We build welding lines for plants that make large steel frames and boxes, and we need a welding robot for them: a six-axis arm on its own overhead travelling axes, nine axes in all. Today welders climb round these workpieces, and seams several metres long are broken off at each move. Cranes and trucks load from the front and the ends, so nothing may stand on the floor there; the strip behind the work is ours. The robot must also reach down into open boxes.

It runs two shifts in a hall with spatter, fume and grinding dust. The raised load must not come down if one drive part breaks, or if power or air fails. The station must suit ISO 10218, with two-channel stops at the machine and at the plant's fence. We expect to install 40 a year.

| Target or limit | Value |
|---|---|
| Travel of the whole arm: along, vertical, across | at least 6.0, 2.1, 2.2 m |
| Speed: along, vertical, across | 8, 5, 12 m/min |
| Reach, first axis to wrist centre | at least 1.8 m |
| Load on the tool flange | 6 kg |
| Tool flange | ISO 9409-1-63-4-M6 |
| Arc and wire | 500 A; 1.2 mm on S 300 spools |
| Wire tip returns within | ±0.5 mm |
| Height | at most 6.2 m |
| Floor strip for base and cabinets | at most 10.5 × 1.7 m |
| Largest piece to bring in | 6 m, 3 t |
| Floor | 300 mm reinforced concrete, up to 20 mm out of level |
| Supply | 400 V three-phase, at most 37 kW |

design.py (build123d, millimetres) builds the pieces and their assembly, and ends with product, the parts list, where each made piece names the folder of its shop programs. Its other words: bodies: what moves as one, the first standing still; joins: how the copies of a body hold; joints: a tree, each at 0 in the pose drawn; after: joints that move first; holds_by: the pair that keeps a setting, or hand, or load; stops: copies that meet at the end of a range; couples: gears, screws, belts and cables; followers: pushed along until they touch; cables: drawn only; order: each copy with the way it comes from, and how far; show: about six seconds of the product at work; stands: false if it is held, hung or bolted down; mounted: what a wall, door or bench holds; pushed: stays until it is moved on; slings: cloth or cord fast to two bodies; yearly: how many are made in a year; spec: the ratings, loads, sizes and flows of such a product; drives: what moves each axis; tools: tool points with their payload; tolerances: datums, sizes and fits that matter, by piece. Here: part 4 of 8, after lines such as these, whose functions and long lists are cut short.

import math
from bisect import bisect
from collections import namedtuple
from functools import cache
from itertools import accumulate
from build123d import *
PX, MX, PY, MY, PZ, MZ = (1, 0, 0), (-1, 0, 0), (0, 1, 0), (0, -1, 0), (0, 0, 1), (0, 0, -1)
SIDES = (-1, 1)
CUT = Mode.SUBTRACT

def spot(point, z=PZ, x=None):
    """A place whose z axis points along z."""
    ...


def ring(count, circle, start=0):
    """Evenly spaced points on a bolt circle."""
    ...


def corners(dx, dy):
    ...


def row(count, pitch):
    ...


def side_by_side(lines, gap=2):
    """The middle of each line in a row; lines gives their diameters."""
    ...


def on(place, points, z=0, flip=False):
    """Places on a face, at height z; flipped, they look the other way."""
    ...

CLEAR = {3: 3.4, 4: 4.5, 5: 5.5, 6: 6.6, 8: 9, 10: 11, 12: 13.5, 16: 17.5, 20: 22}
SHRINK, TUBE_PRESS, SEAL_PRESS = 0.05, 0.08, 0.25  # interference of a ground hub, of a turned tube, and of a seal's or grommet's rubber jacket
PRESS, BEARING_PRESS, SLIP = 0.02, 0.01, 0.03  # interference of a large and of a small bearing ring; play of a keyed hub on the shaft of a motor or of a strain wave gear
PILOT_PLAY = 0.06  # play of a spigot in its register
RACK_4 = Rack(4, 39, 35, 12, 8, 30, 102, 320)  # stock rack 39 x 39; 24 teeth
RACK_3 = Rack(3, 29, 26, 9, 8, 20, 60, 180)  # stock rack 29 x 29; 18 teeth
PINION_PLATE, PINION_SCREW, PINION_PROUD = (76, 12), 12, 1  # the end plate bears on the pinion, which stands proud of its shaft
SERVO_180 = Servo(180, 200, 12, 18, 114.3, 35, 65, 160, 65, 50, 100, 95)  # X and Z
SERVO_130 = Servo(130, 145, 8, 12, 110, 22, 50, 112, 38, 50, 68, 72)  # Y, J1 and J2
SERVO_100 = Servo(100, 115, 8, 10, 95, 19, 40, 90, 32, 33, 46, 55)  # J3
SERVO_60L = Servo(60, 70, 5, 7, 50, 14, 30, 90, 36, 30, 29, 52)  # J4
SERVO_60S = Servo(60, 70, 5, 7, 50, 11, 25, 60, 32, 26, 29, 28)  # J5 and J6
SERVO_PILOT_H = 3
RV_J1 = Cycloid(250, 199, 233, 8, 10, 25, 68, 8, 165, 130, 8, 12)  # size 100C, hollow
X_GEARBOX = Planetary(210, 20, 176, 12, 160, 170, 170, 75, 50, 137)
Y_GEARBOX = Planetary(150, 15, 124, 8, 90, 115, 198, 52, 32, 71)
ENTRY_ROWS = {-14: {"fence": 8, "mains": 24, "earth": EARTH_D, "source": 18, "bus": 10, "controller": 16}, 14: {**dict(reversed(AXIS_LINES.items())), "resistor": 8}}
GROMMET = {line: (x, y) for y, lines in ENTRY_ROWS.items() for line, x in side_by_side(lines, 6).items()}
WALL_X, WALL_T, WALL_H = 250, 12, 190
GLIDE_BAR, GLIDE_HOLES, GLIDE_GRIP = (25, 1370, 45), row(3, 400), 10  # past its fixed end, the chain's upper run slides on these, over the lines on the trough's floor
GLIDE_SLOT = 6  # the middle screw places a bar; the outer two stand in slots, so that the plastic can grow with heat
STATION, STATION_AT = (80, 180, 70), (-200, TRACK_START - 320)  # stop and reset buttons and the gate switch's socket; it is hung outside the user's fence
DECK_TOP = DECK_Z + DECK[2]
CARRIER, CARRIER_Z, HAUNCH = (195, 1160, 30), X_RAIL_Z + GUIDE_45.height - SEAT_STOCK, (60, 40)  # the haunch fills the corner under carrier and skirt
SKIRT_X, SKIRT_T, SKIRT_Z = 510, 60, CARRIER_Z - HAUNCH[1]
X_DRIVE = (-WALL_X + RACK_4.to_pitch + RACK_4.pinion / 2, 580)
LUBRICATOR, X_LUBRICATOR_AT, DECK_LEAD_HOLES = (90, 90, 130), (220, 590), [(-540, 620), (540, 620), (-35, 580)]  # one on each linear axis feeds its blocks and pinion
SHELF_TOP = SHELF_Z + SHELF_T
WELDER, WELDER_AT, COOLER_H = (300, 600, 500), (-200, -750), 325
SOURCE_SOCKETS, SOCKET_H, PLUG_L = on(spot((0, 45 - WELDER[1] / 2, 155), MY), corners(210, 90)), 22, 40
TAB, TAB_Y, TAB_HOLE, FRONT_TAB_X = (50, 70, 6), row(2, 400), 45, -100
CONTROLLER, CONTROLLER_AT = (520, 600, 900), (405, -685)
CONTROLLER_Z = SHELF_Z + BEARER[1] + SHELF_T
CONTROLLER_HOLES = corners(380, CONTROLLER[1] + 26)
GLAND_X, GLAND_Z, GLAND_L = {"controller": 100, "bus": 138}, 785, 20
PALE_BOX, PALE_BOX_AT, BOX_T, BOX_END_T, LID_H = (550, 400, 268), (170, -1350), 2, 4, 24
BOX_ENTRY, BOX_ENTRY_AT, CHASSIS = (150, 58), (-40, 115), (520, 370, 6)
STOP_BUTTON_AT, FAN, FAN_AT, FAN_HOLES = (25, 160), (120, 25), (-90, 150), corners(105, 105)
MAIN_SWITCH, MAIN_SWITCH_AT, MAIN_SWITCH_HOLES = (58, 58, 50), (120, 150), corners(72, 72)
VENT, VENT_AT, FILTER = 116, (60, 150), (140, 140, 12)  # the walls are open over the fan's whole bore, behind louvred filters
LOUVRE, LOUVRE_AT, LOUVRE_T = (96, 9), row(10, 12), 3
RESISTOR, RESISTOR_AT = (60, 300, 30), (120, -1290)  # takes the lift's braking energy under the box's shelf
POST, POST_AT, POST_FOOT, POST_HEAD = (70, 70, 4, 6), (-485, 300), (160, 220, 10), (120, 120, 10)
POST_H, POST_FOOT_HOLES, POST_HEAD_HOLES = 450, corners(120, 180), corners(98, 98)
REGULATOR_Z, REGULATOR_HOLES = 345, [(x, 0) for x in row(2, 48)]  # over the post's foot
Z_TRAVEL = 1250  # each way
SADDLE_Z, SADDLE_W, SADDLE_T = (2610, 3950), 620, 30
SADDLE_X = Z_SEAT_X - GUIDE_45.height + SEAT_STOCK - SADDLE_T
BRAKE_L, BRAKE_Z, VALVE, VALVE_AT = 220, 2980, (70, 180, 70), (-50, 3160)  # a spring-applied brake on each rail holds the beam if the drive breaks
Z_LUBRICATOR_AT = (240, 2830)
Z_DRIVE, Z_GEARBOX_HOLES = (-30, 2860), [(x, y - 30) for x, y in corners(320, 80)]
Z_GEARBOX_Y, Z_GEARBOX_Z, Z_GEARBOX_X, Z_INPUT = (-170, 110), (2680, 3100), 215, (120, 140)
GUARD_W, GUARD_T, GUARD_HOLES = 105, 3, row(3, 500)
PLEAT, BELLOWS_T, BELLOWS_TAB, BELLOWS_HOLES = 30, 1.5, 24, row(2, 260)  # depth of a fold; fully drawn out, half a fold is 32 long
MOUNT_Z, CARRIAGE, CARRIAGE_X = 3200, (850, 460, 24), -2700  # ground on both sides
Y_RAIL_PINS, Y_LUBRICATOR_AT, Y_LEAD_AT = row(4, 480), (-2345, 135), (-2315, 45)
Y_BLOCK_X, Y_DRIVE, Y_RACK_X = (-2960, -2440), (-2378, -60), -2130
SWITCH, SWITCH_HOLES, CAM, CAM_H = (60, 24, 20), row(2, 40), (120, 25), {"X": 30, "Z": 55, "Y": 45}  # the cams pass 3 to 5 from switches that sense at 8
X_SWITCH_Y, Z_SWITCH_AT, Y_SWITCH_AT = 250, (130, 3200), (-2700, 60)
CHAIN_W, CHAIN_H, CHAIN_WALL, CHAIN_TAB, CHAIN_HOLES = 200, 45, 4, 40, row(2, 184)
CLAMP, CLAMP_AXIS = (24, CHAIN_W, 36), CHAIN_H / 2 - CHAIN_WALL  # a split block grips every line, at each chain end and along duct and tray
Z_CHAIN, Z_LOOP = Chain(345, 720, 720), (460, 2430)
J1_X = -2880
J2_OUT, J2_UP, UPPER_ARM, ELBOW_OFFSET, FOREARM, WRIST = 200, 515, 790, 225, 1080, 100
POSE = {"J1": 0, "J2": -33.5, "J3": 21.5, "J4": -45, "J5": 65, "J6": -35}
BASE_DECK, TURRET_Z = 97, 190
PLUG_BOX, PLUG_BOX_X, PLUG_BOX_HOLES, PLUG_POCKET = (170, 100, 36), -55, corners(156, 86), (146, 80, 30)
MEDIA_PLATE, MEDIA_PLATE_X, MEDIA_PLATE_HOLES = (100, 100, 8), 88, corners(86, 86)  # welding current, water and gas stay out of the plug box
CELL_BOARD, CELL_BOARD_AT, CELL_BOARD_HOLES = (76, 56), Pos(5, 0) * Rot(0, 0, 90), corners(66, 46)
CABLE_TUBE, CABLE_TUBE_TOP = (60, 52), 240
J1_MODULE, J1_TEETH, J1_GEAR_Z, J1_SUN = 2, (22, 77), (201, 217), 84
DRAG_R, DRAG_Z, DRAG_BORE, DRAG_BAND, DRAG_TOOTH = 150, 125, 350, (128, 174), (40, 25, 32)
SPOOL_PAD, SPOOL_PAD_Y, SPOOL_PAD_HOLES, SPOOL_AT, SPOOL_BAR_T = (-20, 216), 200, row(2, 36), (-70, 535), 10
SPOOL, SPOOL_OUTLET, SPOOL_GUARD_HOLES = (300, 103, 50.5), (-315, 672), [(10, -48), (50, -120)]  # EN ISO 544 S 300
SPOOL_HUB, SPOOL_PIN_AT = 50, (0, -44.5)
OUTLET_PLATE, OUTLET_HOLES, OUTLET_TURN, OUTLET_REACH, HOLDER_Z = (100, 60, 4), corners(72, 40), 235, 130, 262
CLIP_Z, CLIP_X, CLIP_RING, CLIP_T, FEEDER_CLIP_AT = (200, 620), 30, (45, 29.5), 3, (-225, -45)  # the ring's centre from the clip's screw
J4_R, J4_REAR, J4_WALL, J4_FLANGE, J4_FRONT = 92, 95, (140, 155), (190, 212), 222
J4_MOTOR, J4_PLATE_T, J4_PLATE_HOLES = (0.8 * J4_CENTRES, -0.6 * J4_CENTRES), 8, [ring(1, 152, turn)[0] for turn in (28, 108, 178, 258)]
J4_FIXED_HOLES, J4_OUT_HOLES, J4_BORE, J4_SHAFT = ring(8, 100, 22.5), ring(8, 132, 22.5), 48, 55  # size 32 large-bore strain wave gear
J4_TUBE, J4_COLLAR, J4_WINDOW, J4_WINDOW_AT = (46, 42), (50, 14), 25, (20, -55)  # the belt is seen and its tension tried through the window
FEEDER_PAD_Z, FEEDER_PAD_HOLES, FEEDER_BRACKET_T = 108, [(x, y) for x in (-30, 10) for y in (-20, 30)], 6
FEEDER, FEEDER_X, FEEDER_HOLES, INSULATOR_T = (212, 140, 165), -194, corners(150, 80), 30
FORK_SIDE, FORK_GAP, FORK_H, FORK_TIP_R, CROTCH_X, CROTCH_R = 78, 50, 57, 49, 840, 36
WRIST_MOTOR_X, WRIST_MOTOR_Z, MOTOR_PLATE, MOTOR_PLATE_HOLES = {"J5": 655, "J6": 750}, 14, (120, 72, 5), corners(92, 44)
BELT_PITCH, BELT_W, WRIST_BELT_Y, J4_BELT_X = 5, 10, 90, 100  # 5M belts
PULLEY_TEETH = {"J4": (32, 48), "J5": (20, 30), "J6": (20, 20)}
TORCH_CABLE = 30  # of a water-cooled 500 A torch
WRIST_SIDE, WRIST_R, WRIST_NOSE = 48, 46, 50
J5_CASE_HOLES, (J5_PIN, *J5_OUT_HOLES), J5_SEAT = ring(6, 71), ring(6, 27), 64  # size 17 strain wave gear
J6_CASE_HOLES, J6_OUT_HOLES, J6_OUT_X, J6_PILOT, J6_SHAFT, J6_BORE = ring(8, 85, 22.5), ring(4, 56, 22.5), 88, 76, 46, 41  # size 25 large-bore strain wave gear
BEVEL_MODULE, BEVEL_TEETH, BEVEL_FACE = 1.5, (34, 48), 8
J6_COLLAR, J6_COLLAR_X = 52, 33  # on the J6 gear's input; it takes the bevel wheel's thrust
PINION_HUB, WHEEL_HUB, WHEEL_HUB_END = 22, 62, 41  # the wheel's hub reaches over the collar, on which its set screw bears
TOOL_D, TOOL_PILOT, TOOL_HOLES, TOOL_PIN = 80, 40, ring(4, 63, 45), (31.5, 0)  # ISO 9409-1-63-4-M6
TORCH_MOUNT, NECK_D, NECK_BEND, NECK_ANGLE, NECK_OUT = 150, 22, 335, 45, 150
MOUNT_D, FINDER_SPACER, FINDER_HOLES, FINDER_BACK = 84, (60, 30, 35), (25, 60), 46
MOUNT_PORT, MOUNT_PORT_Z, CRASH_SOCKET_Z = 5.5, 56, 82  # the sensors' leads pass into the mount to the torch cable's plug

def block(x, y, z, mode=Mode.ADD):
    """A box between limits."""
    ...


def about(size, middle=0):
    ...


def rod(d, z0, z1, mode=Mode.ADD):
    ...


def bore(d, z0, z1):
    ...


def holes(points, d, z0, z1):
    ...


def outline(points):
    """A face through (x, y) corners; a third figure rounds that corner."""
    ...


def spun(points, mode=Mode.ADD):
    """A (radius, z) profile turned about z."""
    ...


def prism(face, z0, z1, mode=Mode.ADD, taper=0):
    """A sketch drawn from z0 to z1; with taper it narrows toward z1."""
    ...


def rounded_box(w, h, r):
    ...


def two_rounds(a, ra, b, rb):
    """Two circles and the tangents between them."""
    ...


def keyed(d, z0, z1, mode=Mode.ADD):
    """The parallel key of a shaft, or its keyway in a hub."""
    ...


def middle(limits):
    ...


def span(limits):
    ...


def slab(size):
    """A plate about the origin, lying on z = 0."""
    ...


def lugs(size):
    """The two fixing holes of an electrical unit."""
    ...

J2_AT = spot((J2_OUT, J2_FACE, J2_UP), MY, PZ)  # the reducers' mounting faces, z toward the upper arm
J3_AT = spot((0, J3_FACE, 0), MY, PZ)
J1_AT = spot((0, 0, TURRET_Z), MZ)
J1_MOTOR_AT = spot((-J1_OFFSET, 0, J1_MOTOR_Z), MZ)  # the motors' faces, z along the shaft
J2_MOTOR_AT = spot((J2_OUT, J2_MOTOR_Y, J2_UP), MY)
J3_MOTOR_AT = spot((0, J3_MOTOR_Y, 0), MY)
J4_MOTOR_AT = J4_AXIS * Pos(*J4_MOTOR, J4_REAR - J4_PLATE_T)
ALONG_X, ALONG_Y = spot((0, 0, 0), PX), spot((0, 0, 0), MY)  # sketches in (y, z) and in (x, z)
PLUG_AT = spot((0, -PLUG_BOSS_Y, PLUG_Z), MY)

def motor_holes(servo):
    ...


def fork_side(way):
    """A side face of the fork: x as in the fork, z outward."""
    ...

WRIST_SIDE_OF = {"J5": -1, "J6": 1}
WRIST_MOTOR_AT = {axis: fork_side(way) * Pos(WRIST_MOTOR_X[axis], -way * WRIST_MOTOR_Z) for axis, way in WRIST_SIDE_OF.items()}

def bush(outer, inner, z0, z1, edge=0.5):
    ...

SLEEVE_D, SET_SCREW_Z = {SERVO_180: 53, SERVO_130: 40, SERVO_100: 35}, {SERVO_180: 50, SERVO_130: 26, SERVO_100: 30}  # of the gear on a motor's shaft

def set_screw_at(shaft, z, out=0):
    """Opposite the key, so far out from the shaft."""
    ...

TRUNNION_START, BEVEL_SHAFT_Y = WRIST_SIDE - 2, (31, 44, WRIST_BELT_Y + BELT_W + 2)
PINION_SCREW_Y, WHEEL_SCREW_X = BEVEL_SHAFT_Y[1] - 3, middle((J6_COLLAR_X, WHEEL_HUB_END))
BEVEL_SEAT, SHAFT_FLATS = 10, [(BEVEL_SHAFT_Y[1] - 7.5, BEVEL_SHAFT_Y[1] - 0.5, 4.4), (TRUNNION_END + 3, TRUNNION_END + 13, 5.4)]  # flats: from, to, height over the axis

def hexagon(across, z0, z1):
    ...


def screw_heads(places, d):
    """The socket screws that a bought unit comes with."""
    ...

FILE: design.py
def make_pinion(rack, shaft, hub=None):
    """The teeth start at z = 0; a hub (diameter, length) lies behind them."""
    with BuildPart() as p:
        bush(rack.pinion, shaft - SHRINK, 0, rack.width - 1, 1)
        if hub:
            bush(hub[0], shaft - SHRINK, -hub[1], 2, 1)
        keyed(shaft, -hub[1] if hub else 0, rack.width, CUT)
    return p.part


def make_chain_end():
    """The bracket and first link of an energy chain, which leaves toward +x; the other links are not drawn."""
    t = CHAIN_WALL
    with BuildPart() as p:
        block(about(CHAIN_TAB), about(CHAIN_W), (0, t))
        block((CHAIN_TAB / 2, 90), about(CHAIN_W), (0, CHAIN_H))
        block((CHAIN_TAB / 2, 90), about(CHAIN_W - 2 * t), (t, CHAIN_H - t), CUT)
        holes([(0, y) for y in CHAIN_HOLES], CLEAR[5], 0, t)
    return p.part


def make_line_clamp(lines):
    """Two halves with a rubber insert, which the two screws draw onto the lines; drawn as one."""
    with BuildPart() as p:
        slab(CLAMP)
        holes([(0, y) for y in CHAIN_HOLES], CLEAR[5], 0, CLAMP[2])
        with Locations(spot((0, 0, CLAMP_AXIS), PX)):
            for line, lane in side_by_side(lines).items():
                holes([(-lane, 0)], lines[line], *about(CLAMP[0]))
    return p.part


def make_glide_bar():
    with BuildPart() as p:
        slab(GLIDE_BAR)
        chamfer(p.edges().filter_by(Axis.X).group_by(Axis.Z)[-1], 4)
        for d, z0, z1 in ((CLEAR[5], 0, GLIDE_GRIP), (10, GLIDE_GRIP, GLIDE_BAR[2])):
            holes([(0, GLIDE_HOLES[1])], d, z0, z1)
            with BuildSketch(Plane.XY.offset(z0)):
                with Locations(*[(0, y) for y in GLIDE_HOLES[::2]]):
                    SlotCenterToCenter(GLIDE_SLOT, d, rotation=90)
            extrude(amount=z1 - z0, mode=CUT)
    return p.part


def make_bellows(height):
    """Open toward +x; a flange at the fixed end and a tab at the saddle. Each fold carries a steel slat on its face."""
    count, w, t = 2 * math.ceil((height + Z_TRAVEL) / 64), SADDLE_W / 2 + GUARD_T, BELLOWS_T
    def fold(k):
        x, y = PLEAT * (k % 2) - t, w - PLEAT * (k % 2)
        half = [(x, y), (GUARD_W, y), (GUARD_W, y - t), (x + t, y - t)]
        return Wire.make_polygon([(a, b, k * height / count) for a, b in half + [(a, -b) for a, b in half[::-1]]])
    with BuildPart() as p:
        add(Solid.make_loft([fold(k) for k in range(count + 1)], ruled=True))
        with Locations(*[(0, 0, k * height / count) for k in range(2, count, 2)]):
            block((-t - 0.5, -t / 2), about(2 * w - 6), about(2 * height / count - 2))
        for y in BELLOWS_HOLES:
            block((-BELLOWS_TAB, 0), about(180, y), (0, t))
        holes([(-BELLOWS_TAB / 2, y) for y in BELLOWS_HOLES], CLEAR[6], 0, t)
        block((-t, 0), about(340), (height, height + BELLOWS_TAB))
        with Locations(spot((0, 0, height + BELLOWS_TAB / 2), PX)):
            holes([(y, 0) for y in BELLOWS_HOLES], CLEAR[6], -t, 0)
    return p.part


def make_limit_switch():
    with BuildPart() as p:
        slab(SWITCH)
        holes([(x, 0) for x in SWITCH_HOLES], CLEAR[5], 0, SWITCH[2])
        holes([(x, 0) for x in SWITCH_HOLES], 9.5, 12, SWITCH[2])
    return p.part


# ================================================================ bought: servo motors
def square(size, corner):
    """A square with its corners cut to that radius."""
    h, c = size / 2, corner * math.sqrt(2) - size / 2
    return outline([(h, -c), (h, c), (c, h), (-c, h), (-h, c), (-h, -c), (-c, -h), (c, -h)])


def servo_case(m, z0, z1, relief_to):
    prism(square(m.frame, m.circle / 2 + 0.9 * m.screw), z0, z1)
    with Locations(*[Rot(0, 0, 45 + 90 * k) for k in range(4)]):  # flutes for the screws' heads
        block((m.circle / 2 - m.screw, m.frame), about(m.frame), (z0, relief_to), CUT)


@cache
def make_servo_stator(m):
    with BuildPart() as p:
        servo_case(m, -m.stator, 0, -m.ear)
        rod(m.pilot, 0, SERVO_PILOT_H)
        holes(motor_holes(m), CLEAR[m.screw], -m.ear, 0)
        bore(m.shaft + 0.06, -m.stator, SERVO_PILOT_H)
        bore(m.rotor_d + 1, *about(m.rotor_l + 0.2, -m.stator / 2))
    return p.part


@cache
def make_servo_rotor(m):
    rear = -m.stator - m.brake
    with BuildPart() as p:
        rod(m.shaft, rear, m.reach)
        keyed(m.shaft, m.reach * 0.4, m.reach - 1)
        rod(m.rotor_d, *about(m.rotor_l, -m.stator / 2))
        rod(m.rotor_d, *about(6, rear + m.brake / 2))  # brake disc
        rod(8, rear - m.cap / 2, rear)
        rod(m.frame * 0.4, *about(2, rear - m.cap / 2))  # code disc
    return p.part


@cache
def make_servo_brake(m):
    rear = -m.stator - m.brake
    with BuildPart() as p:
        servo_case(m, rear, -m.stator, -m.stator)
        bore(m.shaft + 1, rear, -m.stator)
        bore(m.rotor_d + 2, *about(6.6, rear + m.brake / 2))
        with Locations(*[(m.frame * 0.4, s * m.frame * 0.13, rear) for s in SIDES]):  # keyed power and signal sockets
            rod(m.frame * 0.11, -m.frame * 0.12, 0)
        screw_heads(on(Pos(0, 0, rear), ring(4, 0.86 * m.frame, 45), flip=True), m.frame // 14)
    return p.part


@cache
def make_servo_encoder(m):
    rear, r = -m.stator - m.brake, m.frame * 0.34
    with BuildPart() as p:
        spun([(r, rear), (r, rear - m.cap, 5), (0, rear - m.cap), (0, rear - m.cap + 4), (r - 3, rear - m.cap + 4), (r - 3, rear)])
    return p.part


# ================================================================ bought: gearing
def make_planetary_case(g, m):
    """z = 0 is the mounting face; the motor sits on the far end."""
    with BuildPart() as p:
        prism(rounded_box(g.flange, g.flange, 10), -g.flange_t, 0)
        rod(g.pilot, 0, 12)
        rod(g.body, -g.length, 0)
        prism(square(m.frame, m.circle / 2 + 1.1 * m.screw), -g.length, g.adapter - g.length)
        holes(corners(g.holes, g.holes), CLEAR[g.screw], -g.flange_t, 0)
        holes(motor_holes(m), m.screw, -g.length, 2 * m.screw - g.length)
        bore(m.pilot + PILOT_PLAY, -g.length, SERVO_PILOT_H + 1 - g.length)
        bore(m.shaft + 20, -g.length, -20)
        bore(g.body - 29.9, -60.05, -19.95)
        bore(g.shaft + 0.06, -20, 12)
    return p.part


def make_planetary_output(g, end_screw=False):
    with BuildPart() as p:
        rod(g.body - 30, -60, -20)
        rod(g.shaft, -20, g.reach)
        keyed(g.shaft, g.reach - 26, g.reach - 1)
        if end_screw:
            bore(PINION_SCREW, g.reach - 2 * PINION_SCREW, g.reach)
    return p.part


def make_input_sleeve(m, end, nose):
    """Coupling and first gear on a motor's shaft, whose face is z = 0."""
    with BuildPart() as p:
        rod(SLEEVE_D[m], SERVO_PILOT_H + 2, m.reach + 6)
        rod(nose, m.reach + 6, end)
        bore(m.shaft + SLIP, 0, m.reach + 1)
        keyed(m.shaft, 0, m.reach + 1, CUT)
        with Locations(set_screw_at(0, SET_SCREW_Z[m])):
            bore(6, 0, SLEEVE_D[m])
    return p.part


Z_GEARBOX_MOTOR_AT = spot((Z_GEARBOX_Y[1] - Z_DRIVE[0], Z_INPUT[1], -Z_INPUT[0]), MX)
Z_OUTPUT, Z_SHOULDER, Z_HUB, Z_WHEEL = (60, 86), (70, 11), (90, 38), 250  # diameter and reach of the shaft and of its shoulder; the pinion's hub fills the shaft


def make_lift_gearbox_case():
    """z = 0 lies on the saddle; x runs along the track and y up."""
    (x0, x1), (y0, y1), deep, m = [v - Z_DRIVE[0] for v in Z_GEARBOX_Y], [v - Z_DRIVE[1] for v in Z_GEARBOX_Z], Z_GEARBOX_X, SERVO_180
    with BuildPart() as p:
        block((x0 + 10, x1), (y0, y1), (-deep + 10, -20))
        fillet(p.edges().filter_by(Axis.X), 18)
        prism(rounded_box(230, 300, 25), -20, 0)
        with Locations((0, middle([y for _, y in Z_GEARBOX_HOLES[:2]]))):  # ears
            prism(rounded_box(360, 120, 20), -20, 0)
        rod(130, 0, 10)
        spun([(0, -deep - 20), (60, -deep - 20, 8), (66, -deep), (115, -deep), (120, -deep + 12), (0, -deep + 12)])  # bearing cover
        for y in (y0 + 50, y1 - 40):  # feet
            block((x0, x0 + 30), about(66, y), (-deep + 8, -85))
            with Locations(spot((x0, y, -deep + 30), MX)):
                bore(18, -28, 0)
        with Locations(spot((x0, y1 - 68, -118), MX)):  # sunk cap of the intermediate shaft
            rod(110, -20, 4)
            bore(88, 0, 4)
        with Locations(*[(0, y) for y in row(3, 55)]):  # ribs between the feet
            block((x0 + 4, x0 + 12), about(12), (-deep + 30, -85))
        with Locations(*[Rot(0, 0, 60 * k) for k in range(6)]):  # ribs and screw heads of the bearing cover
            block((55, 108), about(10), (-deep - 10, -deep))
        with Locations(*ring(6, 200, 30)):
            rod(18, -deep - 8, -deep)
        with Locations(spot((x0 + 50, y1, -140), PY)):  # breather
            hexagon(22, 0, 10)
            rod(16, 10, 28)
        with Locations(spot((x0, y0 + 42, -112), MX)):  # oil drain
            hexagon(22, 0, 8)
        holes(Z_GEARBOX_HOLES, CLEAR[16], -20, 0)
        bore(Z_WHEEL + 0.1, *about(50.1, -Z_INPUT[0]))
        bore(Z_SHOULDER[0] + 0.06, -deep + 20, 10)
        with Locations(Z_GEARBOX_MOTOR_AT):
            bore(m.pilot + PILOT_PLAY, 0, SERVO_PILOT_H + 1)
            bore(m.shaft + 20, 0, 190)
            holes(motor_holes(m), m.screw, 0, 2 * m.screw)
    return p.part


def make_lift_gearbox_output():
    (d, end), (shoulder, start) = Z_OUTPUT, Z_SHOULDER
    with BuildPart() as p:
        rod(shoulder, -Z_GEARBOX_X + 25, start)
        rod(d, start, end)
        rod(Z_WHEEL, *about(50, -Z_INPUT[0]))
        keyed(d, start + 3, end - 2)  # DIN 6885, 18 x 11 x 70
        bore(PINION_SCREW, end - 2 * PINION_SCREW, end)
    return p.part


def make_cycloid_case(rv):
    r, p0, c, end = rv.outer / 2, rv.pilot / 2, rv.carrier / 2 + 0.03, rv.length - 8
    with BuildPart() as p:
        spun([(c, -rv.rear), (p0 - 1, -rv.rear), (p0, 1 - rv.rear), (p0, -5.5), (p0 - 1.6, -5.5), (p0 - 1.6, -2.5), (p0, -2.5), (p0, 0), (r, 0), (r, rv.flange), (p0, rv.flange), (p0, end),
              (c, end), (c, 35), (c - 6, 35), (c - 6, 22), (c, 22)])
        holes(ring(rv.count, rv.circle), CLEAR[rv.screw], 0, rv.flange)
    return p.part


def make_cycloid_carrier(rv, throat, depth, hollow=0):
    c = rv.carrier / 2
    with BuildPart() as p:
        spun([(throat / 2, -rv.rear), (c, -rv.rear), (c, 21.97), (c - 6, 21.97), (c - 6, 35.03), (c, 35.03), (c, rv.length - 1), (c - 1, rv.length), (hollow / 2, rv.length), (hollow / 2, depth), (throat / 2, depth)])
        holes(ring(rv.out_count, rv.out_circle, 22.5), rv.out_screw, rv.length - 22, rv.length)
        if hollow:
            bore(throat + 8, 5, 12)
    return p.part


def make_j1_sun():
    top = TURRET_Z - J1_GEAR_Z[1]
    with BuildPart() as p:
        rod(J1_SUN, top, 19.5)
        rod(J1_SUN + 7, 5.03, 11.97)
        rod(J1_SUN + 8, top + span(J1_GEAR_Z), -RV_J1.rear - 0.5)
        keyed(J1_SUN, top + 1, top + span(J1_GEAR_Z))
        bore(CABLE_TUBE[0] + 4, top, 20)
    return p.part


def make_j4_gear_case():
    r = J4_SHAFT / 2 + 0.03
    with BuildPart() as p:
        rod(84, J4_WALL[1] - 8, J4_WALL[1])
        rod(110, J4_WALL[1], J4_FLANGE[0] - 0.5)
        spun([(0, 140), (r, 140), (r, 159.97), (41, 159.97), (41, 174), (48.03, 174), (48.03, 182.03), (44.03, 182.03), (44.03, 200), (0, 200)], CUT)
        holes(J4_FIXED_HOLES, 5, J4_WALL[1], J4_WALL[1] + 12)
    return p.part


def make_j4_gear_output():
    r, seat, step = J4_SHAFT / 2 + 0.5, J4_COLLAR[0] / 2, J4_FLANGE[1] - J4_COLLAR[1]
    with BuildPart() as p:
        spun([(r, 174.03), (48, 174.03), (48, 182), (44, 182), (44, J4_FLANGE[0]), (71, J4_FLANGE[0]), (71, J4_FLANGE[1] - 0.5), (70.5, J4_FLANGE[1]), (seat, J4_FLANGE[1]), (seat, step), (r, step)])
        holes(J4_OUT_HOLES, CLEAR[5], *J4_FLANGE)
    return p.part


def make_j4_gear_input():
    with BuildPart() as p:
        rod(J4_SHAFT, J4_BELT_X - 2, J4_FLANGE[1] - J4_COLLAR[1] - 2)
        rod(80, 160, 173.9)
        keyed(J4_SHAFT, J4_BELT_X - 1, J4_BELT_X + BELT_W)
        bore(J4_BORE, 90, 220)
    return p.part


def make_j5_gear_case():
    """z = 0 is the fork's side face."""
    seat = J5_SEAT - FORK_SIDE
    with BuildPart() as p:
        spun([(20.03, -28), (28.5, -28), (29, -27.5), (29, seat), (39.5, seat), (39.5, seat + 12), (28, seat + 12), (28, 4), (4.03, 4), (4.03, -7.97), (20.5, -7.97), (20.5, -19.97), (24.03, -19.97), (24.03, -25.03), (20.03, -25.03)])
        holes(J5_CASE_HOLES, CLEAR[4], seat, seat + 12)
    return p.part


J5_OUT_FACE = WRIST_SIDE - 2 - FORK_SIDE


def make_j5_gear_output():
    with BuildPart() as p:
        spun([(0, J5_OUT_FACE), (19.5, J5_OUT_FACE), (20, J5_OUT_FACE + 0.5), (20, -25), (24, -25), (24, -20), (0, -20)])
        holes(J5_OUT_HOLES, 5, J5_OUT_FACE, J5_OUT_FACE + 10)
        holes([J5_PIN], 4, J5_OUT_FACE, J5_OUT_FACE + 5)
    return p.part


def make_j5_gear_input():
    with BuildPart() as p:
        rod(40, -19.9, -8)
        rod(8, -8, 24)
        keyed(8, 10, 23)
    return p.part


def make_j6_gear_case():
    n, r, pilot = WRIST_NOSE, J6_SHAFT / 2 + 0.03, J6_PILOT / 2
    with BuildPart() as p:
        spun([(r, n - 8), (pilot - 0.5, n - 8), (pilot, n - 7.5), (pilot, n), (46.5, n), (46.5, n + 12), (39, n + 12), (39, J6_OUT_X - 6), (33.03, J6_OUT_X - 6), (33.03, 76.03), (36.03, 76.03), (36.03, 69.97),
              (32, 69.97), (32, 55.97), (r, 55.97)])
        holes(J6_CASE_HOLES, CLEAR[3], n, n + 12)
    return p.part


def make_j6_gear_output():
    with BuildPart() as p:
        spun([(J6_BORE / 2, 70), (36, 70), (36, 76), (33, 76), (33, J6_OUT_X), (J6_SHAFT / 2, J6_OUT_X), (J6_SHAFT / 2, J6_OUT_X - 3), (J6_BORE / 2, J6_OUT_X - 3)])
        holes(J6_OUT_HOLES, 5, J6_OUT_X - 10, J6_OUT_X)
    return p.part


def make_j6_gear_input():
    with BuildPart() as p:
        rod(J6_SHAFT, 23, 69.9)
        rod(62, 56, 69.9)
        rod(J6_COLLAR, J6_COLLAR_X, WRIST_NOSE - 8.5)
        keyed(J6_SHAFT, 24, J6_COLLAR_X)
        bore(J6_BORE, 0, 80)
    return p.part


def make_bevel_gear(teeth, mate, hub, end):
    """The cone's apex is the origin; a tooth stands on +x."""
    m, cone = BEVEL_MODULE, math.atan2(teeth, mate)
    far, virtual = m * math.hypot(teeth, mate) / 2, m * teeth / 2 / math.cos(cone)
    on_cone = lambda h, f=1: (f * (far * math.sin(cone) + h * math.cos(cone)), f * (far * math.cos(cone) - h * math.sin(cone)))
    involute = lambda r: math.tan(a := math.acos(min(virtual * math.cos(math.radians(20)) / r, 1))) - a
    gap = lambda h: (virtual + h) * ((math.pi * m + 0.3) / 4 / virtual - involute(virtual) + involute(virtual + h))
    toe, heights = 1 - BEVEL_FACE / far, [m * h for h in (-1.25, -0.6, 0, 0.55, 1.15)]
    cut = lambda f: Wire.make_polygon([(on_cone(h, f)[0], s * f * gap(h), on_cone(h, f)[1]) for s in SIDES for h in heights[::s]])
    back = on_cone(-2.5 * m)
    with BuildPart() as p:
        spun([(0, on_cone(-2 * m, toe)[1]), on_cone(-2 * m, toe), on_cone(m, toe), on_cone(m), back, (hub / 2, back[1]), (hub / 2, end), (0, end)])
        with Locations(*[Rot(0, 0, (k + 0.5) * 360 / teeth) for k in range(teeth)]):
            add(Solid.make_loft([cut(toe - 0.05), cut(1.05)], ruled=True), mode=CUT)
    return p.part


def make_bevel_pinion():
    with BuildPart() as p:
        add(make_bevel_gear(*BEVEL_TEETH, PINION_HUB, BEVEL_SHAFT_Y[1]))
        bore(BEVEL_SEAT, 0, BEVEL_SHAFT_Y[1])
        with Locations(spot((0, 0, PINION_SCREW_Y), PX)):
            bore(4, 0, PINION_HUB)
    return p.part


def make_bevel_wheel():
    """It slides over its key by hand, so that no press bears on the J6 gear's bearings."""
    seat, recess = (J6_SHAFT + SLIP) / 2, J6_COLLAR / 2 + 0.2
    with BuildPart() as p:
        add(make_bevel_gear(*BEVEL_TEETH[::-1], WHEEL_HUB, WHEEL_HUB_END))
        spun([(0, 0), (seat, 0), (seat, J6_COLLAR_X - 0.5), (seat + 0.5, J6_COLLAR_X), (recess, J6_COLLAR_X), (recess, WHEEL_HUB_END - 0.5), (recess + 0.5, WHEEL_HUB_END), (0, WHEEL_HUB_END)], CUT)
        keyed(J6_SHAFT, 0, J6_COLLAR_X, CUT)
        with Locations(set_screw_at(0, WHEEL_SCREW_X)):
            bore(4, 0, WHEEL_HUB)
    return p.part


def pulley_radius(teeth):
    return teeth * BELT_PITCH / 2 / math.pi - 0.57


def make_pulley(teeth, shaft, flanges, hub=0):
    """The belt lies from z = 0 to its width."""
    r = pulley_radius(teeth)
    with BuildPart() as p:
        rod(2 * r, -0.5, BELT_W + 0.5)
        holes(ring(teeth, 2 * r - 1), 3, -0.5, BELT_W + 0.5)
        for z in (-1, BELT_W + 1)[:flanges]:
            rod(2 * r + 6, *about(1, z))
        if hub:
            rod(22, 3 - hub, -1.5)
            rod(16, -hub, 3 - hub)
            with Locations(spot((0, 0, -6), PX)):
                bore(4, 0, 11)
        else:
            keyed(shaft, -2, BELT_W + 2, CUT)
            with Locations(set_screw_at(0, BELT_W / 2)):
                bore(4, 0, r)
        bore(shaft + SLIP, -hub - 2, BELT_W + 2)
    return p.part


BELT_SPAN = {"J4": J4_MOTOR, **{axis: (x - FOREARM, -WRIST_SIDE_OF[axis] * WRIST_MOTOR_Z) for axis, x in WRIST_MOTOR_X.items()}}


def make_belt(axis):
    """About the driven pulley."""
    small, large = map(pulley_radius, PULLEY_TEETH[axis])
    with BuildPart() as p:
        prism(two_rounds((0, 0), large + 1.7, BELT_SPAN[axis], small + 1.7), 0, BELT_W)
        prism(two_rounds((0, 0), large, BELT_SPAN[axis], small), 0, BELT_W, CUT)
    return p.part


# ================================================================ bought: welding equipment
def make_torch_mount():
    """Along z from the tool flange; the neck bends toward +x."""
    r, mouth = MOUNT_D / 2, TORCH_CABLE / 2 + 1
    with BuildPart() as p:
        spun([(mouth, -4), (TOOL_PILOT / 2 - 0.03, -4), (TOOL_PILOT / 2 - 0.03, 0), (r - 2, 0), (r - 2, 12), (r, 12), (r, 22), (r - 2, 24), (r, 26), (r, 85, 10), (21, TORCH_MOUNT - 12), (21, TORCH_MOUNT), (0, TORCH_MOUNT), (0, 60), (mouth, 60)])
        block((-r - 2, -r + 8), about(FINDER_SPACER[1]), about(FINDER_SPACER[0], middle(FINDER_HOLES)))
        holes(TOOL_HOLES, CLEAR[6], 0, 10)
        holes(TOOL_HOLES, 11, 10, TORCH_MOUNT)
        holes([TOOL_PIN], 6.05, 0, 7)
        with Locations(ALONG_Y):
            holes([(0, MOUNT_PORT_Z)], MOUNT_PORT, -r, r)
        with Locations(spot((-r - 2, 0, 0), MX)):
            holes([(0, -z) for z in FINDER_HOLES], 6, -12, 0)
    return p.part


NECK_WAY = Vector(0, 0, 1).rotate(Axis.Y, NECK_ANGLE)
WIRE_TIP = Vector(0, 0, NECK_BEND) + NECK_WAY * NECK_OUT


def make_torch_neck():
    nozzle = WIRE_TIP - NECK_WAY * 80
    with BuildPart() as p:
        with BuildLine():
            FilletPolyline((0, 0, TORCH_MOUNT), (0, 0, NECK_BEND), nozzle, radius=60)
        with BuildSketch(Plane.XY.offset(TORCH_MOUNT)):
            Circle(NECK_D / 2)
        sweep()
        rod(28, TORCH_MOUNT, TORCH_MOUNT + 28)
        with Locations(Location(Plane(nozzle, z_dir=NECK_WAY))):
            spun([(0, 0), (12.5, 0), (12.5, 50), (9.5, 72), (8, 72), (10, 48), (4, 48), (3, 70), (0.6, 70), (0.6, 80), (0, 80)])
    return p.part


def make_seam_finder():
    """z = 0 lies on the spacer; x runs along the torch."""
    with BuildPart() as p:
        with Locations(ALONG_Y):
            prism(outline([(0, 0), (150, 0), (205, -22, 4), (215, 10, 4), (80, FINDER_BACK + 8), (0, FINDER_BACK + 8, 6)]), *about(46))
        holes([(x, 0) for x in FINDER_HOLES], CLEAR[6], 0, FINDER_BACK)
        holes([(x, 0) for x in FINDER_HOLES], 11, FINDER_BACK - 1, FINDER_BACK + 10)
    return p.part


FEEDER_AXIS = ELBOW_OFFSET - FEEDER_PAD_Z - FEEDER_BRACKET_T - INSULATOR_T
FEEDER_DRIVE_AT, FEEDER_DRIVE_HOLES = spot((8, FEEDER[1] / 2 - 30, FEEDER_AXIS), PY), corners(148, 60)


def make_feeder_case():
    length, w, h = FEEDER
    with BuildPart() as p:
        slab(FEEDER)
        fillet(p.edges().filter_by(Axis.Y), 12)
        block(about(length - 46, 8), (w / 2 - 30, w / 2), about(76, FEEDER_AXIS), CUT)
        holes(FEEDER_HOLES, 8, 0, 14)
        with Locations(FEEDER_DRIVE_AT):
            holes(FEEDER_DRIVE_HOLES, 5, -10, 0)
        with Locations(spot((0, 0, FEEDER_AXIS), PX)):
            rod(52, length / 2, length / 2 + 40)  # torch connector
            bore(TORCH_CABLE + 1, length / 2 + 10, length / 2 + 40)
            with Locations(spot((0, 0, length / 2 + 16), MX)):  # for the signal cores
                bore(6.5, 0, 26)
            with Locations((0, 0), (38, -25), (38, 25), (-38, 0)):  # wire inlet, water and current
                rod(20, -length / 2 - 22, -length / 2)
        with Locations(*[(x, w / 2 - 25, h) for x in row(2, 120)]):  # latches
            block(about(36), about(30), (0, 9))
    return p.part


def make_feeder_drive():
    with BuildPart() as p:
        slab((FEEDER[0] - 47, 75, 12))
        with Locations(*[(x - 15, y) for x, y in corners(62, 34)]):  # feed and pressure rolls
            rod(30, 12, 24)
            rod(12, 24, 29)
        block((48, 72), about(44), (12, 26))
        holes(FEEDER_DRIVE_HOLES, CLEAR[5], 0, 12)
    return p.part


def make_spool_spindle():
    with BuildPart() as p:
        spun([(0, 0), (30, 0), (30, 7), (10, 7), (10, 102), (14, 102), (14, 110), (0, 110)])
        bore(12, 0, 22)
    return p.part


SPOOL_GAP = 12


def make_spool_hub():
    with BuildPart() as p:
        spun([(10.04, 7), (55, 7), (55, SPOOL_GAP), (SPOOL_HUB / 2, SPOOL_GAP), (SPOOL_HUB / 2, SPOOL_GAP + SPOOL[1]), (15, SPOOL_GAP + SPOOL[1]), (15, 101.96), (10.04, 101.96)])
        with Locations(SPOOL_PIN_AT):  # drive pin, by which the brake holds the spool
            rod(9, SPOOL_GAP, SPOOL_GAP + 20)
    return p.part


def make_spool():
    d, w, hub = SPOOL
    with BuildPart() as p:
        spun([(hub / 2, 0), (d / 2, 0), (d / 2, 5), (d / 2 - 14, 5), (d / 2 - 14, w - 5), (d / 2, w - 5), (d / 2, w), (d / 2 - 6, w), (d / 2 - 6, w - 2), (70, w - 2), (66, w - 12), (54, w - 12), (54, w), (hub / 2, w)])
        holes([SPOOL_PIN_AT], 10, 0, w)
    return p.part


def make_spool_knob():
    with BuildPart() as p:
        spun([(0, 0), (38, 0), (38, 6), (20, 8), (18, 22, 4), (0, 22)])
    return p.part


GUARD_DEEP = SPOOL[1] + 20
OUTLET = Pos(SPOOL_OUTLET[0] - SPOOL_AT[0], SPOOL_AT[1] - SPOOL_OUTLET[1], GUARD_DEEP / 2) * Rot(0, 0, OUTLET_TURN) * spot((0, 0, 0), PX)


def make_spool_guard():
    a, b = [tuple((OUTLET * Pos(s * (OUTLET_PLATE[0] / 2 - 5), 0, -10)).position)[:2] for s in SIDES]
    plan = lambda big, small: outline([(0, 0), a, b]) + two_rounds((0, 0), big, a, small) + two_rounds((0, 0), big, b, small) + two_rounds(a, small, b, small)
    with BuildPart() as p:
        prism(plan(168, 10), 0, GUARD_DEEP)
        prism(plan(166, 8), 2, GUARD_DEEP, CUT)
        bore(61, 0, 2)
        holes([(x, -z) for x, z in SPOOL_GUARD_HOLES], CLEAR[5], 0, 2)
        with Locations(OUTLET):
            bore(12, -3, 0)
            holes(OUTLET_HOLES, CLEAR[4], -3, 0)
    return p.part


def make_wire_outlet():
    """The plate on the guard's nose, with the conduit's quick coupling and ferrule."""
    with BuildPart() as p:
        prism(rounded_box(*OUTLET_PLATE[:2], 6), 0, OUTLET_PLATE[2])
        holes(OUTLET_HOLES, 4, 0, OUTLET_PLATE[2])
        hexagon(22, 0, 12)
        spun([(0, 12), (9, 12), (9, 45), (7, 47), (7, 68), (10, 70), (10, OUTLET_REACH - 5), (7, OUTLET_REACH), (0, OUTLET_REACH)])
        bore(9, 0, OUTLET_REACH)
    return p.part


def make_hose_holder():
    """Keeps the uncoupled conduit while a spool is changed; z = 0 lies on the bracket's edge."""
    with BuildPart() as p:
        rod(6, -10, 0)
        prism(rounded_box(44, 20, 5), 0, 58)
        screw_heads(on(spot((0, 10, 30), PY), corners(24, 30)), 8)
        rod(18, 58, 92)
        with Locations(spot((0, 0, 106), PY)):
            rod(44, *about(20))
            bore(22, *about(20))
    return p.part


def make_welder_case(height, louvres):
    w, deep, _ = WELDER
    with BuildPart() as p:
        block(about(w), (-deep / 2 + 45, deep / 2), (0, height))
        if louvres:
            with Locations(*[(s * w / 2, 40, 95 + 16 * k) for s in SIDES for k in range(12)]):
                block(about(6), about(150), about(7), CUT)
            with Locations(spot((0, 0, TAB_HOLE), PX)):
                for s in SIDES:
                    holes([(y, 0) for y in TAB_Y], 6, s * w / 2, s * (w / 2 - 12))
        else:
            chamfer(p.edges().filter_by(Axis.Y).group_by(Axis.Z)[-1], 18)
            with Locations(*SOURCE_SOCKETS):  # in the side windows
                rod(36, 0, SOCKET_H)
    return p.part


def make_source_plug():
    with BuildPart() as p:
        spun([(0, 0), (17, 0), (17, PLUG_L / 2, 8), (13, PLUG_L), (0, PLUG_L)])
    return p.part


def make_welder_front(height, top):
    """The red moulded frame: three windows, and above them on the source the opening for the panel."""
    w, y, high = WELDER[0], -WELDER[1] / 2, height - 205 * top
    with BuildPart() as p:
        block(about(w), (y, y + 45), (0, height + 15 * top))
        if top:
            chamfer(p.edges().filter_by(Axis.Y).group_by(Axis.Z)[-1], 24)
            block(about(w - 36), (y + 45, y + 560), (height, height + 15))
            screw_heads([spot((s * x, y, 10), MY) for s in SIDES for x in (75, 125)], 10)
        else:
            with Locations(*[(s * (w / 2 + 2), 0) for s in SIDES]):  # rails that locate the source
                block(about(4), (y + 20, -y), (height - 20, height))
        with Locations(ALONG_Y):
            for s in SIDES:
                prism(outline([(s * 75, 40, 8), (s * 132, 25, 8), (s * 132, high - 22, 8), (s * 85, high - 40, 8)]), -y - 45, -y, CUT)
            prism(outline([(-56, 22, 8), (56, 22, 8), (64, high - 18, 8), (-64, high - 18, 8)]), -y - 45, -y, CUT)
            if top:
                with Locations((0, height - 95)):
                    prism(rounded_box(262, 160, 12), -y - 45, -y, CUT)
    return p.part


def make_welder_grille(height, ribs):
    """The middle window: ribs on the source, the tank's level glass on the cooler."""
    y = -WELDER[1] / 2 + 45
    with BuildPart() as p:
        block(about(100), (y - 10, y), (32, height - 30))
        if ribs:
            with Locations(*[(x, 0) for x in row(5, 22)]):
                block(about(8), (y - 40, y - 10), (32, height - 30))
        else:
            block(about(100), (y - 36, y - 10), (32, height - 30))
            block(about(76), (y - 36, y - 33), about(22, 115), CUT)
    return p.part


def make_filler_cap():
    with BuildPart() as p:
        spun([(0, 0), (28, 0), (27, 36, 6), (0, 36)])
        block(about(30), (0, 34), (20, 32))
    return p.part


def make_panel_cover():
    """The clear flap of the source's panel, standing open; z = 0 is the source's top."""
    with BuildPart() as p:
        with Locations(ALONG_Y):
            prism(outline([(-80, 48, 20), (80, 48, 20), (135, 72, 10), (135, 238, 10), (75, 266, 20), (-75, 266, 20), (-135, 238, 10), (-135, 72, 10)]), *about(3))
        with Locations(*[(x, 0) for x in row(2, 130)]):  # hinges
            block(about(30), about(20), (0, 16))
            block(about(16), about(6), (16, 60))
    return p.part


def make_welder_panel():
    with BuildPart() as p:
        prism(rounded_box(260, 158, 12), 0, 34)
        with Locations((-72, 22), (8, 22)):
            block(about(48), about(24), (32, 34), CUT)
        with Locations((82, 22)):
            rod(30, 34, 50)
        with Locations(*[(x, -40) for x in row(8, 28)]):
            rod(12, 34, 36)
    return p.part


def make_controller():
    w, deep, h = CONTROLLER
    with BuildPart() as p:
        slab(CONTROLLER)
        with Locations(*CONTROLLER_HOLES):
            block(about(60), about(27), (0, 6))
            bore(CLEAR[10], 0, 6)
        with Locations(spot((0, -deep / 2, h), MY)):
            with Locations(*[(x, -60 - 220 * k) for x in (-225, -30) for k in range(4)]):  # screws of the side panel
                rod(10, 0, 3)
            block((118, 122), (-h, 0), (-2, 0), CUT)
            screw_heads([Pos(155, 220 - h), Pos(205, 175 - h)], 10)
            for line, x in GLAND_X.items():  # cable glands
                with Locations((x, GLAND_Z - h)):
                    hexagon(ENTRY_ROWS[-14][line] + 12, 0, 8)
                    rod(ENTRY_ROWS[-14][line] + 8, 8, GLAND_L)
        block(about(105), (-deep / 2, 40 - deep / 2), (h, h + 14))  # rest for the teach pendant
        with Locations(spot((-w / 2, 0, h), MX)):
            with Locations(*[(-deep / 2 + 50, 90 + 310 * k) for k in range(3)]):  # locks
                rod(26, 0, 8)
        with Locations(*[spot((x, y, h + 26), MY) for x, y in ((w / 2 - 55, 40 - deep / 2), (30 - w / 2, deep / 2 - 40))]):  # lifting eyes
            Torus(22, 6)
    return p.part


def make_controller_door():
    with BuildPart() as p:
        slab((26, CONTROLLER[1], CONTROLLER[2] - 30))
        fillet(p.edges().filter_by(Axis.Z).group_by(Axis.X)[-1], 8)
        block(about(24), about(20, -CONTROLLER[1] / 2), about(42, 170))  # latch
    return p.part


def make_isolator():
    with BuildPart() as p:
        prism(rounded_box(76, 76, 8), 0, 8)
        rod(58, 8, 22)
        block(about(14), about(58), (22, 40))
    return p.part


def make_main_switch():
    with BuildPart() as p:
        prism(rounded_box(*MAIN_SWITCH[:2], 6), -MAIN_SWITCH[2], 0)
        prism(rounded_box(88, 88, 8), 0, 4)
        holes(MAIN_SWITCH_HOLES, CLEAR[4], 0, 4)
        rod(58, 4, 18)
        block(about(14), about(58), (18, 36))
        with Locations(spot((0, 18, 27), PX)):  # for a padlock
            bore(8, -7, 7)
    return p.part

def make_air_regulator():
    """z = 0 lies on the post; y runs up."""
    with BuildPart() as p:
        slab((60, 30, LUG_T))
        holes(REGULATOR_HOLES, CLEAR[4], 0, LUG_T)
        slab((36, 40, 42))
        rod(32, 42, 68)  # gauge
        with Locations(spot((0, 0, 22), PY)):  # knob above, bowl and drain below
            spun([(0, -110), (5, -110), (5, -95), (15, -88), (15, 0), (14, 0), (14, 66, 3), (0, 66)])
    return p.part


def make_torch_cleaner():
    with BuildPart() as p:
        block(about(130), about(130), (0, 155))  # reamer motor
        block((-165, 100), about(200), (155, 360))  # hood
        block((-145, 85), about(160), (360, 430))  # nozzle clamp
        block((-165, -65), about(80), (0, 60))  # wire cutter
        fillet(p.edges().filter_by(Axis.Z), 10)
        holes([(-70, 0)], 34, 370, 430)
        for y, z in ((100, (155, 360)), (80, (360, 430))):  # seams of the covers
            block(about(3, -75), about(4, -y), z, CUT)
        screw_heads([spot((-95, -80, 395 + z), MY) for z in row(3, 20)], 12)
        block(about(60, -20), (-67, -65), about(34, 130))  # terminal cover
        with Locations((80, -40)):  # anti-spatter bottle
            rod(50, 30, 155)
        holes(POST_HEAD_HOLES, 8, 0, 16)
    return p.part


LUG_T = 2.5


def plug_places(size, plugs):
    return row(plugs, size[1] / (plugs + 0.4))


def make_box_unit(size, plugs, fins=0):
    with BuildPart() as p:
        slab(size)
        block(about(24), about(size[1] + 32), (0, LUG_T))
        holes(lugs(size), CLEAR[4], 0, LUG_T)
        with Locations(*[(0, y, size[2]) for y in plug_places(size, plugs)]):  # keyed plugs
            block(about(size[0] / 2), about(size[1] / (plugs + 2)), (0, 10))
        if fins:
            with Locations(*[(x, 0) for x in row(fins, 10)]):
                block(about(5), about(size[1]), (10, 60), CUT)
    return p.part


def make_lubricator():
    w, deep, h = LUBRICATOR
    with BuildPart() as p:
        prism(rounded_box(w, deep, 10), 0, 45)  # pump and distributor
        spun([(0, 45), (w / 2 - 4, 45), (w / 2 - 4, h, 12), (0, h)])  # cartridge
        block(about(24), about(deep + 32), (0, LUG_T))
        holes(lugs(LUBRICATOR), CLEAR[4], 0, LUG_T)
    return p.part


def make_filter():
    """Louvres over a filter mat; the mat is left out."""
    with BuildPart() as p:
        prism(rounded_box(*FILTER[:2], 6), 0, FILTER[2])
        bore(VENT, 0, FILTER[2] - LOUVRE_T)
        block(about(LOUVRE[0]), about(2 * LOUVRE_AT[-1] + LOUVRE[1]), (0, FILTER[2] - LOUVRE_T), CUT)
        with Locations(*[(0, y) for y in LOUVRE_AT]):
            prism(rounded_box(*LOUVRE, 2), 0, FILTER[2], CUT)
        holes(FAN_HOLES, CLEAR[4], 0, FILTER[2])
    return p.part


def make_lid_gasket():
    """Drawn free: the box's rim presses it in by a third."""
    w, deep = PALE_BOX[0] - 2, PALE_BOX[1] - 1
    with BuildPart() as p:
        block(about(w), about(deep), (-1.5, 3))
        block(about(w - 20), about(deep - 20), (-1.5, 3), CUT)
    return p.part


def make_fence_station():
    w, length, h = STATION
    with BuildPart() as p:
        prism(rounded_box(w, length, 8), 0, h)
        with Locations((0, -45, h)):  # stop
            spun([(0, 0), (10, 0), (10, 18), (20, 18), (20, 30, 6), (0, 30)])
        with Locations((0, 35, h)):  # reset
            rod(28, 0, 12)
        with Locations(spot((0, -length / 2, h / 2), MY)):  # socket for the gate switch
            rod(16, 0, 14)
    return p.part


def make_resistor():
    with BuildPart() as p:
        slab(RESISTOR)
        block(about(40), about(RESISTOR[1] + 32), (0, LUG_T))
        holes(lugs(RESISTOR), CLEAR[4], 0, LUG_T)
        with Locations(*[(x, 0) for x in row(5, 10)]):
            block(about(4), about(RESISTOR[1]), (RESISTOR[2] - 4, RESISTOR[2]), CUT)
    return p.part


def make_fan():
    side, deep = FAN
    with BuildPart() as p:
        prism(rounded_box(side, side, 6), 0, deep)
        spun([(22, 0), (side / 2 - 3, 0), (side / 2 - 3, deep), (22, deep)], CUT)
        with Locations(Rot(0, 0, 45), Rot(0, 0, -45)):  # struts of the hub
            block(about(side), about(6), (deep - 4, deep))
        holes(FAN_HOLES, 4, 0, 10)
    return p.part


def make_cable_entry():
    w, h = BOX_ENTRY
    with BuildPart() as p:
        prism(rounded_box(w + 36, h + 20, 6), 0, 16)
        holes([(s * (w / 2 + 10), 0) for s in SIDES], CLEAR[4], 0, 16)
        for line, at in GROMMET.items():
            holes([at], ENTRY_ROWS[at[1]][line], 0, 16)
    return p.part


def make_stop_button():
    with BuildPart() as p:
        spun([(0, -45), (11, -45), (11, 0), (15, 0), (15, 10), (10, 10), (10, 18), (20, 18), (20, 30, 6), (0, 30)])
    return p.part


def make_lid_pull():
    with BuildPart() as p:
        rod(12, -8, 0)
        prism(rounded_box(64, 28, 8), 0, 4)
        rod(16, 4, 18)
        with Locations(spot((0, 0, 29), MY)):
            rod(30, *about(4))
            bore(18, *about(4))
    return p.part


def make_base_socket():
    with BuildPart() as p:
        rod(20, -6, 0)
        hexagon(30, 0, 6)
        rod(26, 6, 30)
        bore(20, 16, 30)
        rod(16, 16, 30)  # the insert with the contacts
    return p.part


def make_flanged_socket(port):
    with BuildPart() as p:
        prism(rounded_box(port.flange, port.flange, 4), 0, 3)
        rod(port.hole - 1, -14, 26)
        bore(port.hole - 5, 10, 26)
        rod(port.hole - 10, 10, 26)  # the insert with the contacts
        holes(corners(port.pitch, port.pitch), CLEAR[3], 0, 3)
    return p.part


def make_coupling():
    with BuildPart() as p:
        rod(12, -8, 0)
        hexagon(16, 0, 7)
        rod(16, 7, 30)
        rod(9, -22, -8)  # hose tail
        bore(5, -22, 30)
    return p.part


def make_cable_clip():
    with BuildPart() as p:
        block((-9, CLIP_RING[0]), about(18), (0, CLIP_T))
        with Locations(spot((CLIP_RING[0], 0, CLIP_RING[1]), MY)):
            rod(CABLE_TUBE[1] + 2 * CLIP_T, *about(18))
            bore(CABLE_TUBE[1], *about(18))
        bore(CLEAR[6], 0, CLIP_T)
    return p.part


# ================================================================ where the copies lie, body by body
BASE = Pos(J1_X, 0, MOUNT_Z) * Rot(180, 0, 0)
TURRET = BASE * Rot(0, 0, POSE["J1"])
UPPER = TURRET * Pos(J2_OUT, 0, J2_UP) * Rot(0, POSE["J2"], 0)
ELBOW = UPPER * Pos(0, 0, UPPER_ARM) * Rot(0, POSE["J3"], 0)
FORE = ELBOW * Pos(0, 0, ELBOW_OFFSET) * Rot(POSE["J4"], 0, 0)
HAND = FORE * Pos(FOREARM, 0, 0) * Rot(0, -POSE["J5"], 0)
FLANGE = HAND * Rot(POSE["J6"], 0, 0) * ALONG_X
TORCH = FLANGE * Pos(0, 0, WRIST)
FINDER = TORCH * spot((-MOUNT_D / 2 - 2, 0, 0), MX, PZ)
ACROSS = HAND * spot((0, 0, 0), PY)
J6_INPUT = HAND * ALONG_X * Rot(0, 0, 180 / BEVEL_TEETH[1])
PRONG = {axis: FORE * fork_side(way) * Pos(FOREARM, 0) for axis, way in WRIST_SIDE_OF.items()}
SPOOL_AXIS = TURRET * spot((SPOOL_AT[0], SPOOL_PAD_Y + SPOOL_BAR_T, SPOOL_AT[1]), PY)
GEARBOX = {"X": spot((*X_DRIVE, DECK_TOP), MZ), "Z": spot((SADDLE_X, *Z_DRIVE), PX), "Y": Pos(*Y_DRIVE, MOUNT_Z)}
REDUCER = {"J1": TURRET * J1_AT, "J2": TURRET * J2_AT, "J3": ELBOW * J3_AT}
MOTOR = {"X": GEARBOX["X"] * Pos(0, 0, -X_GEARBOX.length), "Z": GEARBOX["Z"] * Z_GEARBOX_MOTOR_AT, "Y": GEARBOX["Y"] * Pos(0, 0, -Y_GEARBOX.length),
         "J1": TURRET * J1_MOTOR_AT, "J2": TURRET * J2_MOTOR_AT, "J3": ELBOW * J3_MOTOR_AT, "J4": ELBOW * J4_MOTOR_AT, **{axis: FORE * at for axis, at in WRIST_MOTOR_AT.items()}}
SERVOS = {"X": ("Servo 180", SERVO_180), "Z": ("Servo 180", SERVO_180), "Y": ("Servo 130", SERVO_130), "J1": ("Servo 130", SERVO_130), "J2": ("Servo 130", SERVO_130),
          "J3": ("Servo 100", SERVO_100), "J4": ("Servo 60 long", SERVO_60L), "J5": ("Servo 60 short", SERVO_60S), "J6": ("Servo 60 short", SERVO_60S)}
WELDER_BASE, BOX, CABINET = Pos(*WELDER_AT, SHELF_TOP), Pos(*PALE_BOX_AT, SHELF_TOP), Pos(*CONTROLLER_AT, CONTROLLER_Z)
SOURCE, CHASSIS_TOP = WELDER_BASE * Pos(0, 0, COOLER_H), BOX * Pos(0, 0, BOX_T + CHASSIS[2])
ENTRY = BOX * spot((-PALE_BOX[0] / 2, *BOX_ENTRY_AT), MX)
PLUGS, MEDIA, POST_TOP = BASE * PLUG_AT * Pos(PLUG_BOX_X, 0), BASE * PLUG_AT * Pos(MEDIA_PLATE_X, 0), DECK_TOP + POST_FOOT[2] + POST_H
CELLS, DRAG = PLUGS * CELL_BOARD_AT, BASE * Pos(0, 0, DRAG_Z) * Rot(0, 0, 180)
LUBRICATORS = {"X": Pos(*X_LUBRICATOR_AT, DECK_TOP), "Z": spot((SADDLE_X, *Z_LUBRICATOR_AT), MX), "Y": spot((*Y_LUBRICATOR_AT, MOUNT_Z), MZ)}
BRAKE_VALVE, REGULATOR = spot((SADDLE_X, *VALVE_AT), MX, PZ), spot((POST_AT[0] + POST[0] / 2, POST_AT[1], POST_TOP - POST_H + REGULATOR_Z), PX)
FEEDER_BRACKET = ELBOW * Pos(0, 0, FEEDER_PAD_Z)
FEEDER_BASE = FEEDER_BRACKET * Pos(FEEDER_X, 0, FEEDER_BRACKET_T + INSULATOR_T)
FEEDER_CLIP = FEEDER_BRACKET * spot((*FEEDER_CLIP_AT, 0), MZ, PY)
X_RACK_X, Z_RACK_Y, Y_RACK_Y = -WALL_X + RACK_4.to_holes, Z_DRIVE[0] + RACK_4.pinion / 2 + RACK_4.to_pitch - RACK_4.to_holes, Y_DRIVE[1] + RACK_3.pinion / 2 + RACK_3.to_pitch - RACK_3.to_holes
X_SWITCH = spot((SKIRT_X - CARRIER[0], X_SWITCH_Y, CARRIER_Z + CARRIER[2] / 2), MX)
Z_SWITCH, Y_SWITCH = spot((SADDLE_X + SADDLE_T, *Z_SWITCH_AT), PX, PZ), Pos(*Y_SWITCH_AT, MOUNT_Z + CARRIAGE[2])
Z_CHAIN_X = SADDLE_X + Z_CHAIN.outer
